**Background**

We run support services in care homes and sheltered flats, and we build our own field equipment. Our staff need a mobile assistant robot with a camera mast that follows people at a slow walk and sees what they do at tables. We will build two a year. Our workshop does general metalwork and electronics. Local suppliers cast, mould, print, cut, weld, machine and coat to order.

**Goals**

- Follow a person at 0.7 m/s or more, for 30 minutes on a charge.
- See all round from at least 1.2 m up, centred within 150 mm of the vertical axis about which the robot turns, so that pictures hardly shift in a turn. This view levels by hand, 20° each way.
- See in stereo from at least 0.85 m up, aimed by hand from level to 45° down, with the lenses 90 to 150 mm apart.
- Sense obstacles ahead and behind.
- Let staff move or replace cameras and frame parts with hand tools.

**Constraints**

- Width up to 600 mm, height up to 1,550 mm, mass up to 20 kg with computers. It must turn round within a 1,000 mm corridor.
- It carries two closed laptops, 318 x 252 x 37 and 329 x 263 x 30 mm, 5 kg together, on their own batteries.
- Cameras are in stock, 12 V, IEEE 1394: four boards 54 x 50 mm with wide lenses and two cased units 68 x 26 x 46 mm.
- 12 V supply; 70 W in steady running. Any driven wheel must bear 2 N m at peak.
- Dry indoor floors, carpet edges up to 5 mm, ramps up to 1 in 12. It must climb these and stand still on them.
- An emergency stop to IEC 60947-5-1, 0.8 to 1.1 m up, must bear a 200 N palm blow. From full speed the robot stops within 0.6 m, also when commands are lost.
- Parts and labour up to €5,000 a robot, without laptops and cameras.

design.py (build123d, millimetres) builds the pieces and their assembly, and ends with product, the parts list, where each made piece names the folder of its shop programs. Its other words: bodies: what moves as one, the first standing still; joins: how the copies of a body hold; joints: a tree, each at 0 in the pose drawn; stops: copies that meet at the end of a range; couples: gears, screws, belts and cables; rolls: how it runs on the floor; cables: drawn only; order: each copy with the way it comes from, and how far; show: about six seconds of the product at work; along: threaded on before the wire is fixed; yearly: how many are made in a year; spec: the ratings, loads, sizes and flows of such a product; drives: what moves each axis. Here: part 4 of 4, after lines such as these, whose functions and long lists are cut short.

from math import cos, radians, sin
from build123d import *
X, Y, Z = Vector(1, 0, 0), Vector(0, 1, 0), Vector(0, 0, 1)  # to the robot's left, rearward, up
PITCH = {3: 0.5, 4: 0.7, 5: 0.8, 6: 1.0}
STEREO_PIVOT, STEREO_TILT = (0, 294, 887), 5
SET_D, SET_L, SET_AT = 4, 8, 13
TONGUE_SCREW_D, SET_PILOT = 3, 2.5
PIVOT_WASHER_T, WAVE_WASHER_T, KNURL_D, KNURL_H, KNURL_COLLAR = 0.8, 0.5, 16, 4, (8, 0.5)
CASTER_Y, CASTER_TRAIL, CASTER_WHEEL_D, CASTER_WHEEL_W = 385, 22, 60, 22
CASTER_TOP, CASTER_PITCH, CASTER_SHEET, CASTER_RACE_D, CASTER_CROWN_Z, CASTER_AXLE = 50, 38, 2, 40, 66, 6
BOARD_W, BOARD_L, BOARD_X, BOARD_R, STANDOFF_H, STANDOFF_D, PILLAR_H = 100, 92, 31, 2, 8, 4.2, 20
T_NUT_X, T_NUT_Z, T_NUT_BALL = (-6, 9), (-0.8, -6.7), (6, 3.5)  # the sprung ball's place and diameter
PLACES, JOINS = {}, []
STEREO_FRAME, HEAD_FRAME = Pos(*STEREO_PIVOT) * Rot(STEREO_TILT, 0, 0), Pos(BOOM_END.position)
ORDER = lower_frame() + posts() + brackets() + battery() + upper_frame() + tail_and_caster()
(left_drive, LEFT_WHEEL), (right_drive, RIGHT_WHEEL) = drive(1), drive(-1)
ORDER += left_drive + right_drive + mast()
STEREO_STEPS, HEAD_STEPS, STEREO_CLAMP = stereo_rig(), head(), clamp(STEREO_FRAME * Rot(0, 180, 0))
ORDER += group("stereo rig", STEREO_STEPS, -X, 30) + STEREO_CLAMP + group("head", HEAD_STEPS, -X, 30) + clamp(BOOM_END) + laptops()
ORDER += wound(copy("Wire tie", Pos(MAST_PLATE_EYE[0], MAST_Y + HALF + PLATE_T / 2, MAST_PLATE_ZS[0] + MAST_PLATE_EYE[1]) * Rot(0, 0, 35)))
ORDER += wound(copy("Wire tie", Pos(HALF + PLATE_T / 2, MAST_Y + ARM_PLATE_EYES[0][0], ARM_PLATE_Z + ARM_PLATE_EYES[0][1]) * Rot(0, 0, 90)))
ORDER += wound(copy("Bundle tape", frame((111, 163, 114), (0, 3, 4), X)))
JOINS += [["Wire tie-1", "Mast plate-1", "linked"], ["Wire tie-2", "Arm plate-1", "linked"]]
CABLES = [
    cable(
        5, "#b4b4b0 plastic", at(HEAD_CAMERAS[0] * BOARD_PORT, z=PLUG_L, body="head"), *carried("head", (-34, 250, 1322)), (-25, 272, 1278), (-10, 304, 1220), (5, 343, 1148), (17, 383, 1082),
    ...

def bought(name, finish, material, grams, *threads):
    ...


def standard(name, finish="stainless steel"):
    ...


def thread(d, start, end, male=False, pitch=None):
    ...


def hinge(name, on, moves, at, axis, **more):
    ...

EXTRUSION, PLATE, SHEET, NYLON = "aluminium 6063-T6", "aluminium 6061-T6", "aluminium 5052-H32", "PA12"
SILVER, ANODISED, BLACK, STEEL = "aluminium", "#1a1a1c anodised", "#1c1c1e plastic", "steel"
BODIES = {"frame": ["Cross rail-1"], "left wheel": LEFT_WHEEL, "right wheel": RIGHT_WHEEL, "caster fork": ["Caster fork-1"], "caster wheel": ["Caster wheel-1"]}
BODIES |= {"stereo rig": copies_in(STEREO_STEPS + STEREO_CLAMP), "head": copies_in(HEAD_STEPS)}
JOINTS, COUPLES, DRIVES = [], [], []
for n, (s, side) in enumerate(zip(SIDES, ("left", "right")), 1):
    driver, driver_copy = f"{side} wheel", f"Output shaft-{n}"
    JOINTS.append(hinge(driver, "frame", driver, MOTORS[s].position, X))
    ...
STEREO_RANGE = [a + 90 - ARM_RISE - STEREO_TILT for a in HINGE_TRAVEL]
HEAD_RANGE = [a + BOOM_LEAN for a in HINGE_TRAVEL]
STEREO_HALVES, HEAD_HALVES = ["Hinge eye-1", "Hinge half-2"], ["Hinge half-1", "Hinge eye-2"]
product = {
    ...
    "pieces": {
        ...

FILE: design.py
        "Charge socket": standard("JACK 5.5x2.1", "nickel"),
        "Socket nut": standard("ISO4035 M8x1", "nickel"),
        "Grommet": bought("snap-in strain-relief grommet for a 10 hole and two 2.2 leads", BLACK, "PA6", 1),
        "Ranger": bought("infrared distance sensor 10 to 80 cm, 5 V 33 mA", BLACK, "ABS", 4),
        "Sensor plug": bought("three-way 2.0 crimp plug, 2 A", "#eee8d8 plastic", "PA6", 0.2),
        "Bundle tape": bought("red PVC tape, 12 wide, round the spare power lead", "#e0201a plastic", "PVC", 0.5),
        "Wire tie": bought("red hook-up wire 1 mm, twisted as a tie", "#d8301c plastic", "PVC", 0.5),
        "Set screw": standard("ISO4026 M4x8", "blackened steel"),
        "Tongue screw": bought("thread-forming set screw 3 x 8 for plastics", "blackened steel", STEEL, 0.4, thread(TONGUE_SCREW_D, (0, 0, 0), (0, 0, -SET_L), male=True, pitch=-PITCH[TONGUE_SCREW_D])),
        "Cap screw": standard("ISO10642 M5x16"),
        "Rail screw": standard("ISO10642 M6x25", "blackened steel"),
        "Camera screw": standard("TAPPING 2.2x6.5"),
        "Pivot screw": standard("ISO7045 M4x25"),
        "Knurled nut": bought("flat knurled nut M4, 16 across and 4 high", "brass", "brass", 6, thread(4, (0, 0, 0), (0, 0, KNURL_H))),
        "Screw M3x6": standard("ISO7380 M3x6"),
        "Screw M3x8": standard("ISO7380 M3x8"),
        "Screw M4x12": standard("ISO7380 M4x12"),
        "Screw M4x14": standard("ISO7380 M4x14"),
        "Screw M5x8": standard("ISO7380 M5x8", "blackened steel"),
        "Screw M5x10": standard("ISO7380 M5x10", "blackened steel"),
        "Screw M5x12": standard("ISO7380 M5x12", "blackened steel"),
        "Screw M5x14": standard("ISO7380 M5x14", "blackened steel"),
        "Screw M5x25": standard("ISO7380 M5x25", "blackened steel"),
        "Screw M6x20": standard("ISO7380 M6x20"),
        "Screw M6x25": standard("ISO7380 M6x25"),
        "Washer M6": standard("ISO7089 M6"),
        "Washer M4": standard("ISO7089 M4"),
        "Wave washer": standard("DIN137 M4"),
        "Nut M4": standard("ISO10511 M4"),
        "Nut M5": standard("ISO7040 M5"),
        "T-nut M3": bought("T-nut M3 with sprung ball, for 6.5 slot", "zinc steel", STEEL, 5, thread(3, (0, 0, T_NUT_Z[0]), (0, 0, T_NUT_Z[1]))),
        "T-nut M5": bought("T-nut M5 with sprung ball, for 6.5 slot", "zinc steel", STEEL, 5, thread(5, (0, 0, T_NUT_Z[0]), (0, 0, T_NUT_Z[1]))),
        "Elbow sleeve": bought("compression limiter 8 x 6.2 x 15", "zinc steel", STEEL, 2.4),
        "Spacer": bought("plain spacer 9 x 5.3 x 10", "aluminium", PLATE, 1),
        "Drive pin": bought("slotted spring pin ISO 8752, 4 x 16", "blackened steel", STEEL, 1),
        "Standoff": standard("STANDOFF M3x8", "zinc steel"),
        "Clinch nut": standard("CLINCH M3", "zinc steel"),
        "Pillar": bought("hexagon pillar M3 x 20, male-female", "nickel", "brass", 4, thread(3, (0, 0, 0), (0, 0, -6), male=True), thread(3, (0, 0, PILLAR_H), (0, 0, PILLAR_H - 8))),
        "Pillar washer": bought("plain spacer 7 x 3.2 x 1.6", "aluminium", PLATE, 0.1),
    },
    "bodies": BODIES,
    "joins": JOINS,
    "joints": JOINTS + [
        hinge("caster swivel", "frame", "caster fork", (0, CASTER_Y, CASTER_CROWN_Z + 3), Z),
        hinge("caster wheel", "caster fork", "caster wheel", (0, CASTER_Y + CASTER_TRAIL, CASTER_WHEEL_D / 2), X),
        hinge("stereo tilt", "frame", "stereo rig", STEREO_PIVOT, X, range=STEREO_RANGE, holds_by=STEREO_HALVES),
        hinge("head level", "frame", "head", HEAD_FRAME.position, X, range=HEAD_RANGE, holds_by=HEAD_HALVES),
    ],
    "stops": [{"joint": "stereo tilt", "at": a, "between": STEREO_HALVES} for a in STEREO_RANGE] + [{"joint": "head level", "at": a, "between": HEAD_HALVES} for a in HEAD_RANGE],
    "couples": COUPLES,
    "drives": DRIVES,
    "rolls": {"along": [0, -1, 0], "wheels": [["left wheel", "Tyre-1"], ["right wheel", "Tyre-2"], ["caster wheel", "Caster wheel-1"]]},
    "cables": CABLES,
    "order": ORDER,
    "show": [
        {"move": {"stereo tilt": 40, "head level": 20}, "seconds": 1},
        {"move": {"stereo tilt": 15, "head level": 0}, "seconds": 0.8},
        {"move": {"roll": 700}, "seconds": 2},
        {"move": {"caster swivel": 180}, "seconds": 0.5},
        {"move": {"roll": 0}, "seconds": 2},
    ],
    "spec": {
        "grams": 15400, "size": [None, None, 1380], "volts": 12, "watts": 70,  # grams by a rough estimate; the parts add up to about 16900
        "loads": [{"joint": d["joint"], "newton_metres": d["peak"]} for d in DRIVES] + [{"on": "Stop mushroom-1", "newtons": 200, "way": [0, 0, -1]}],  # a palm's blow
    },
}
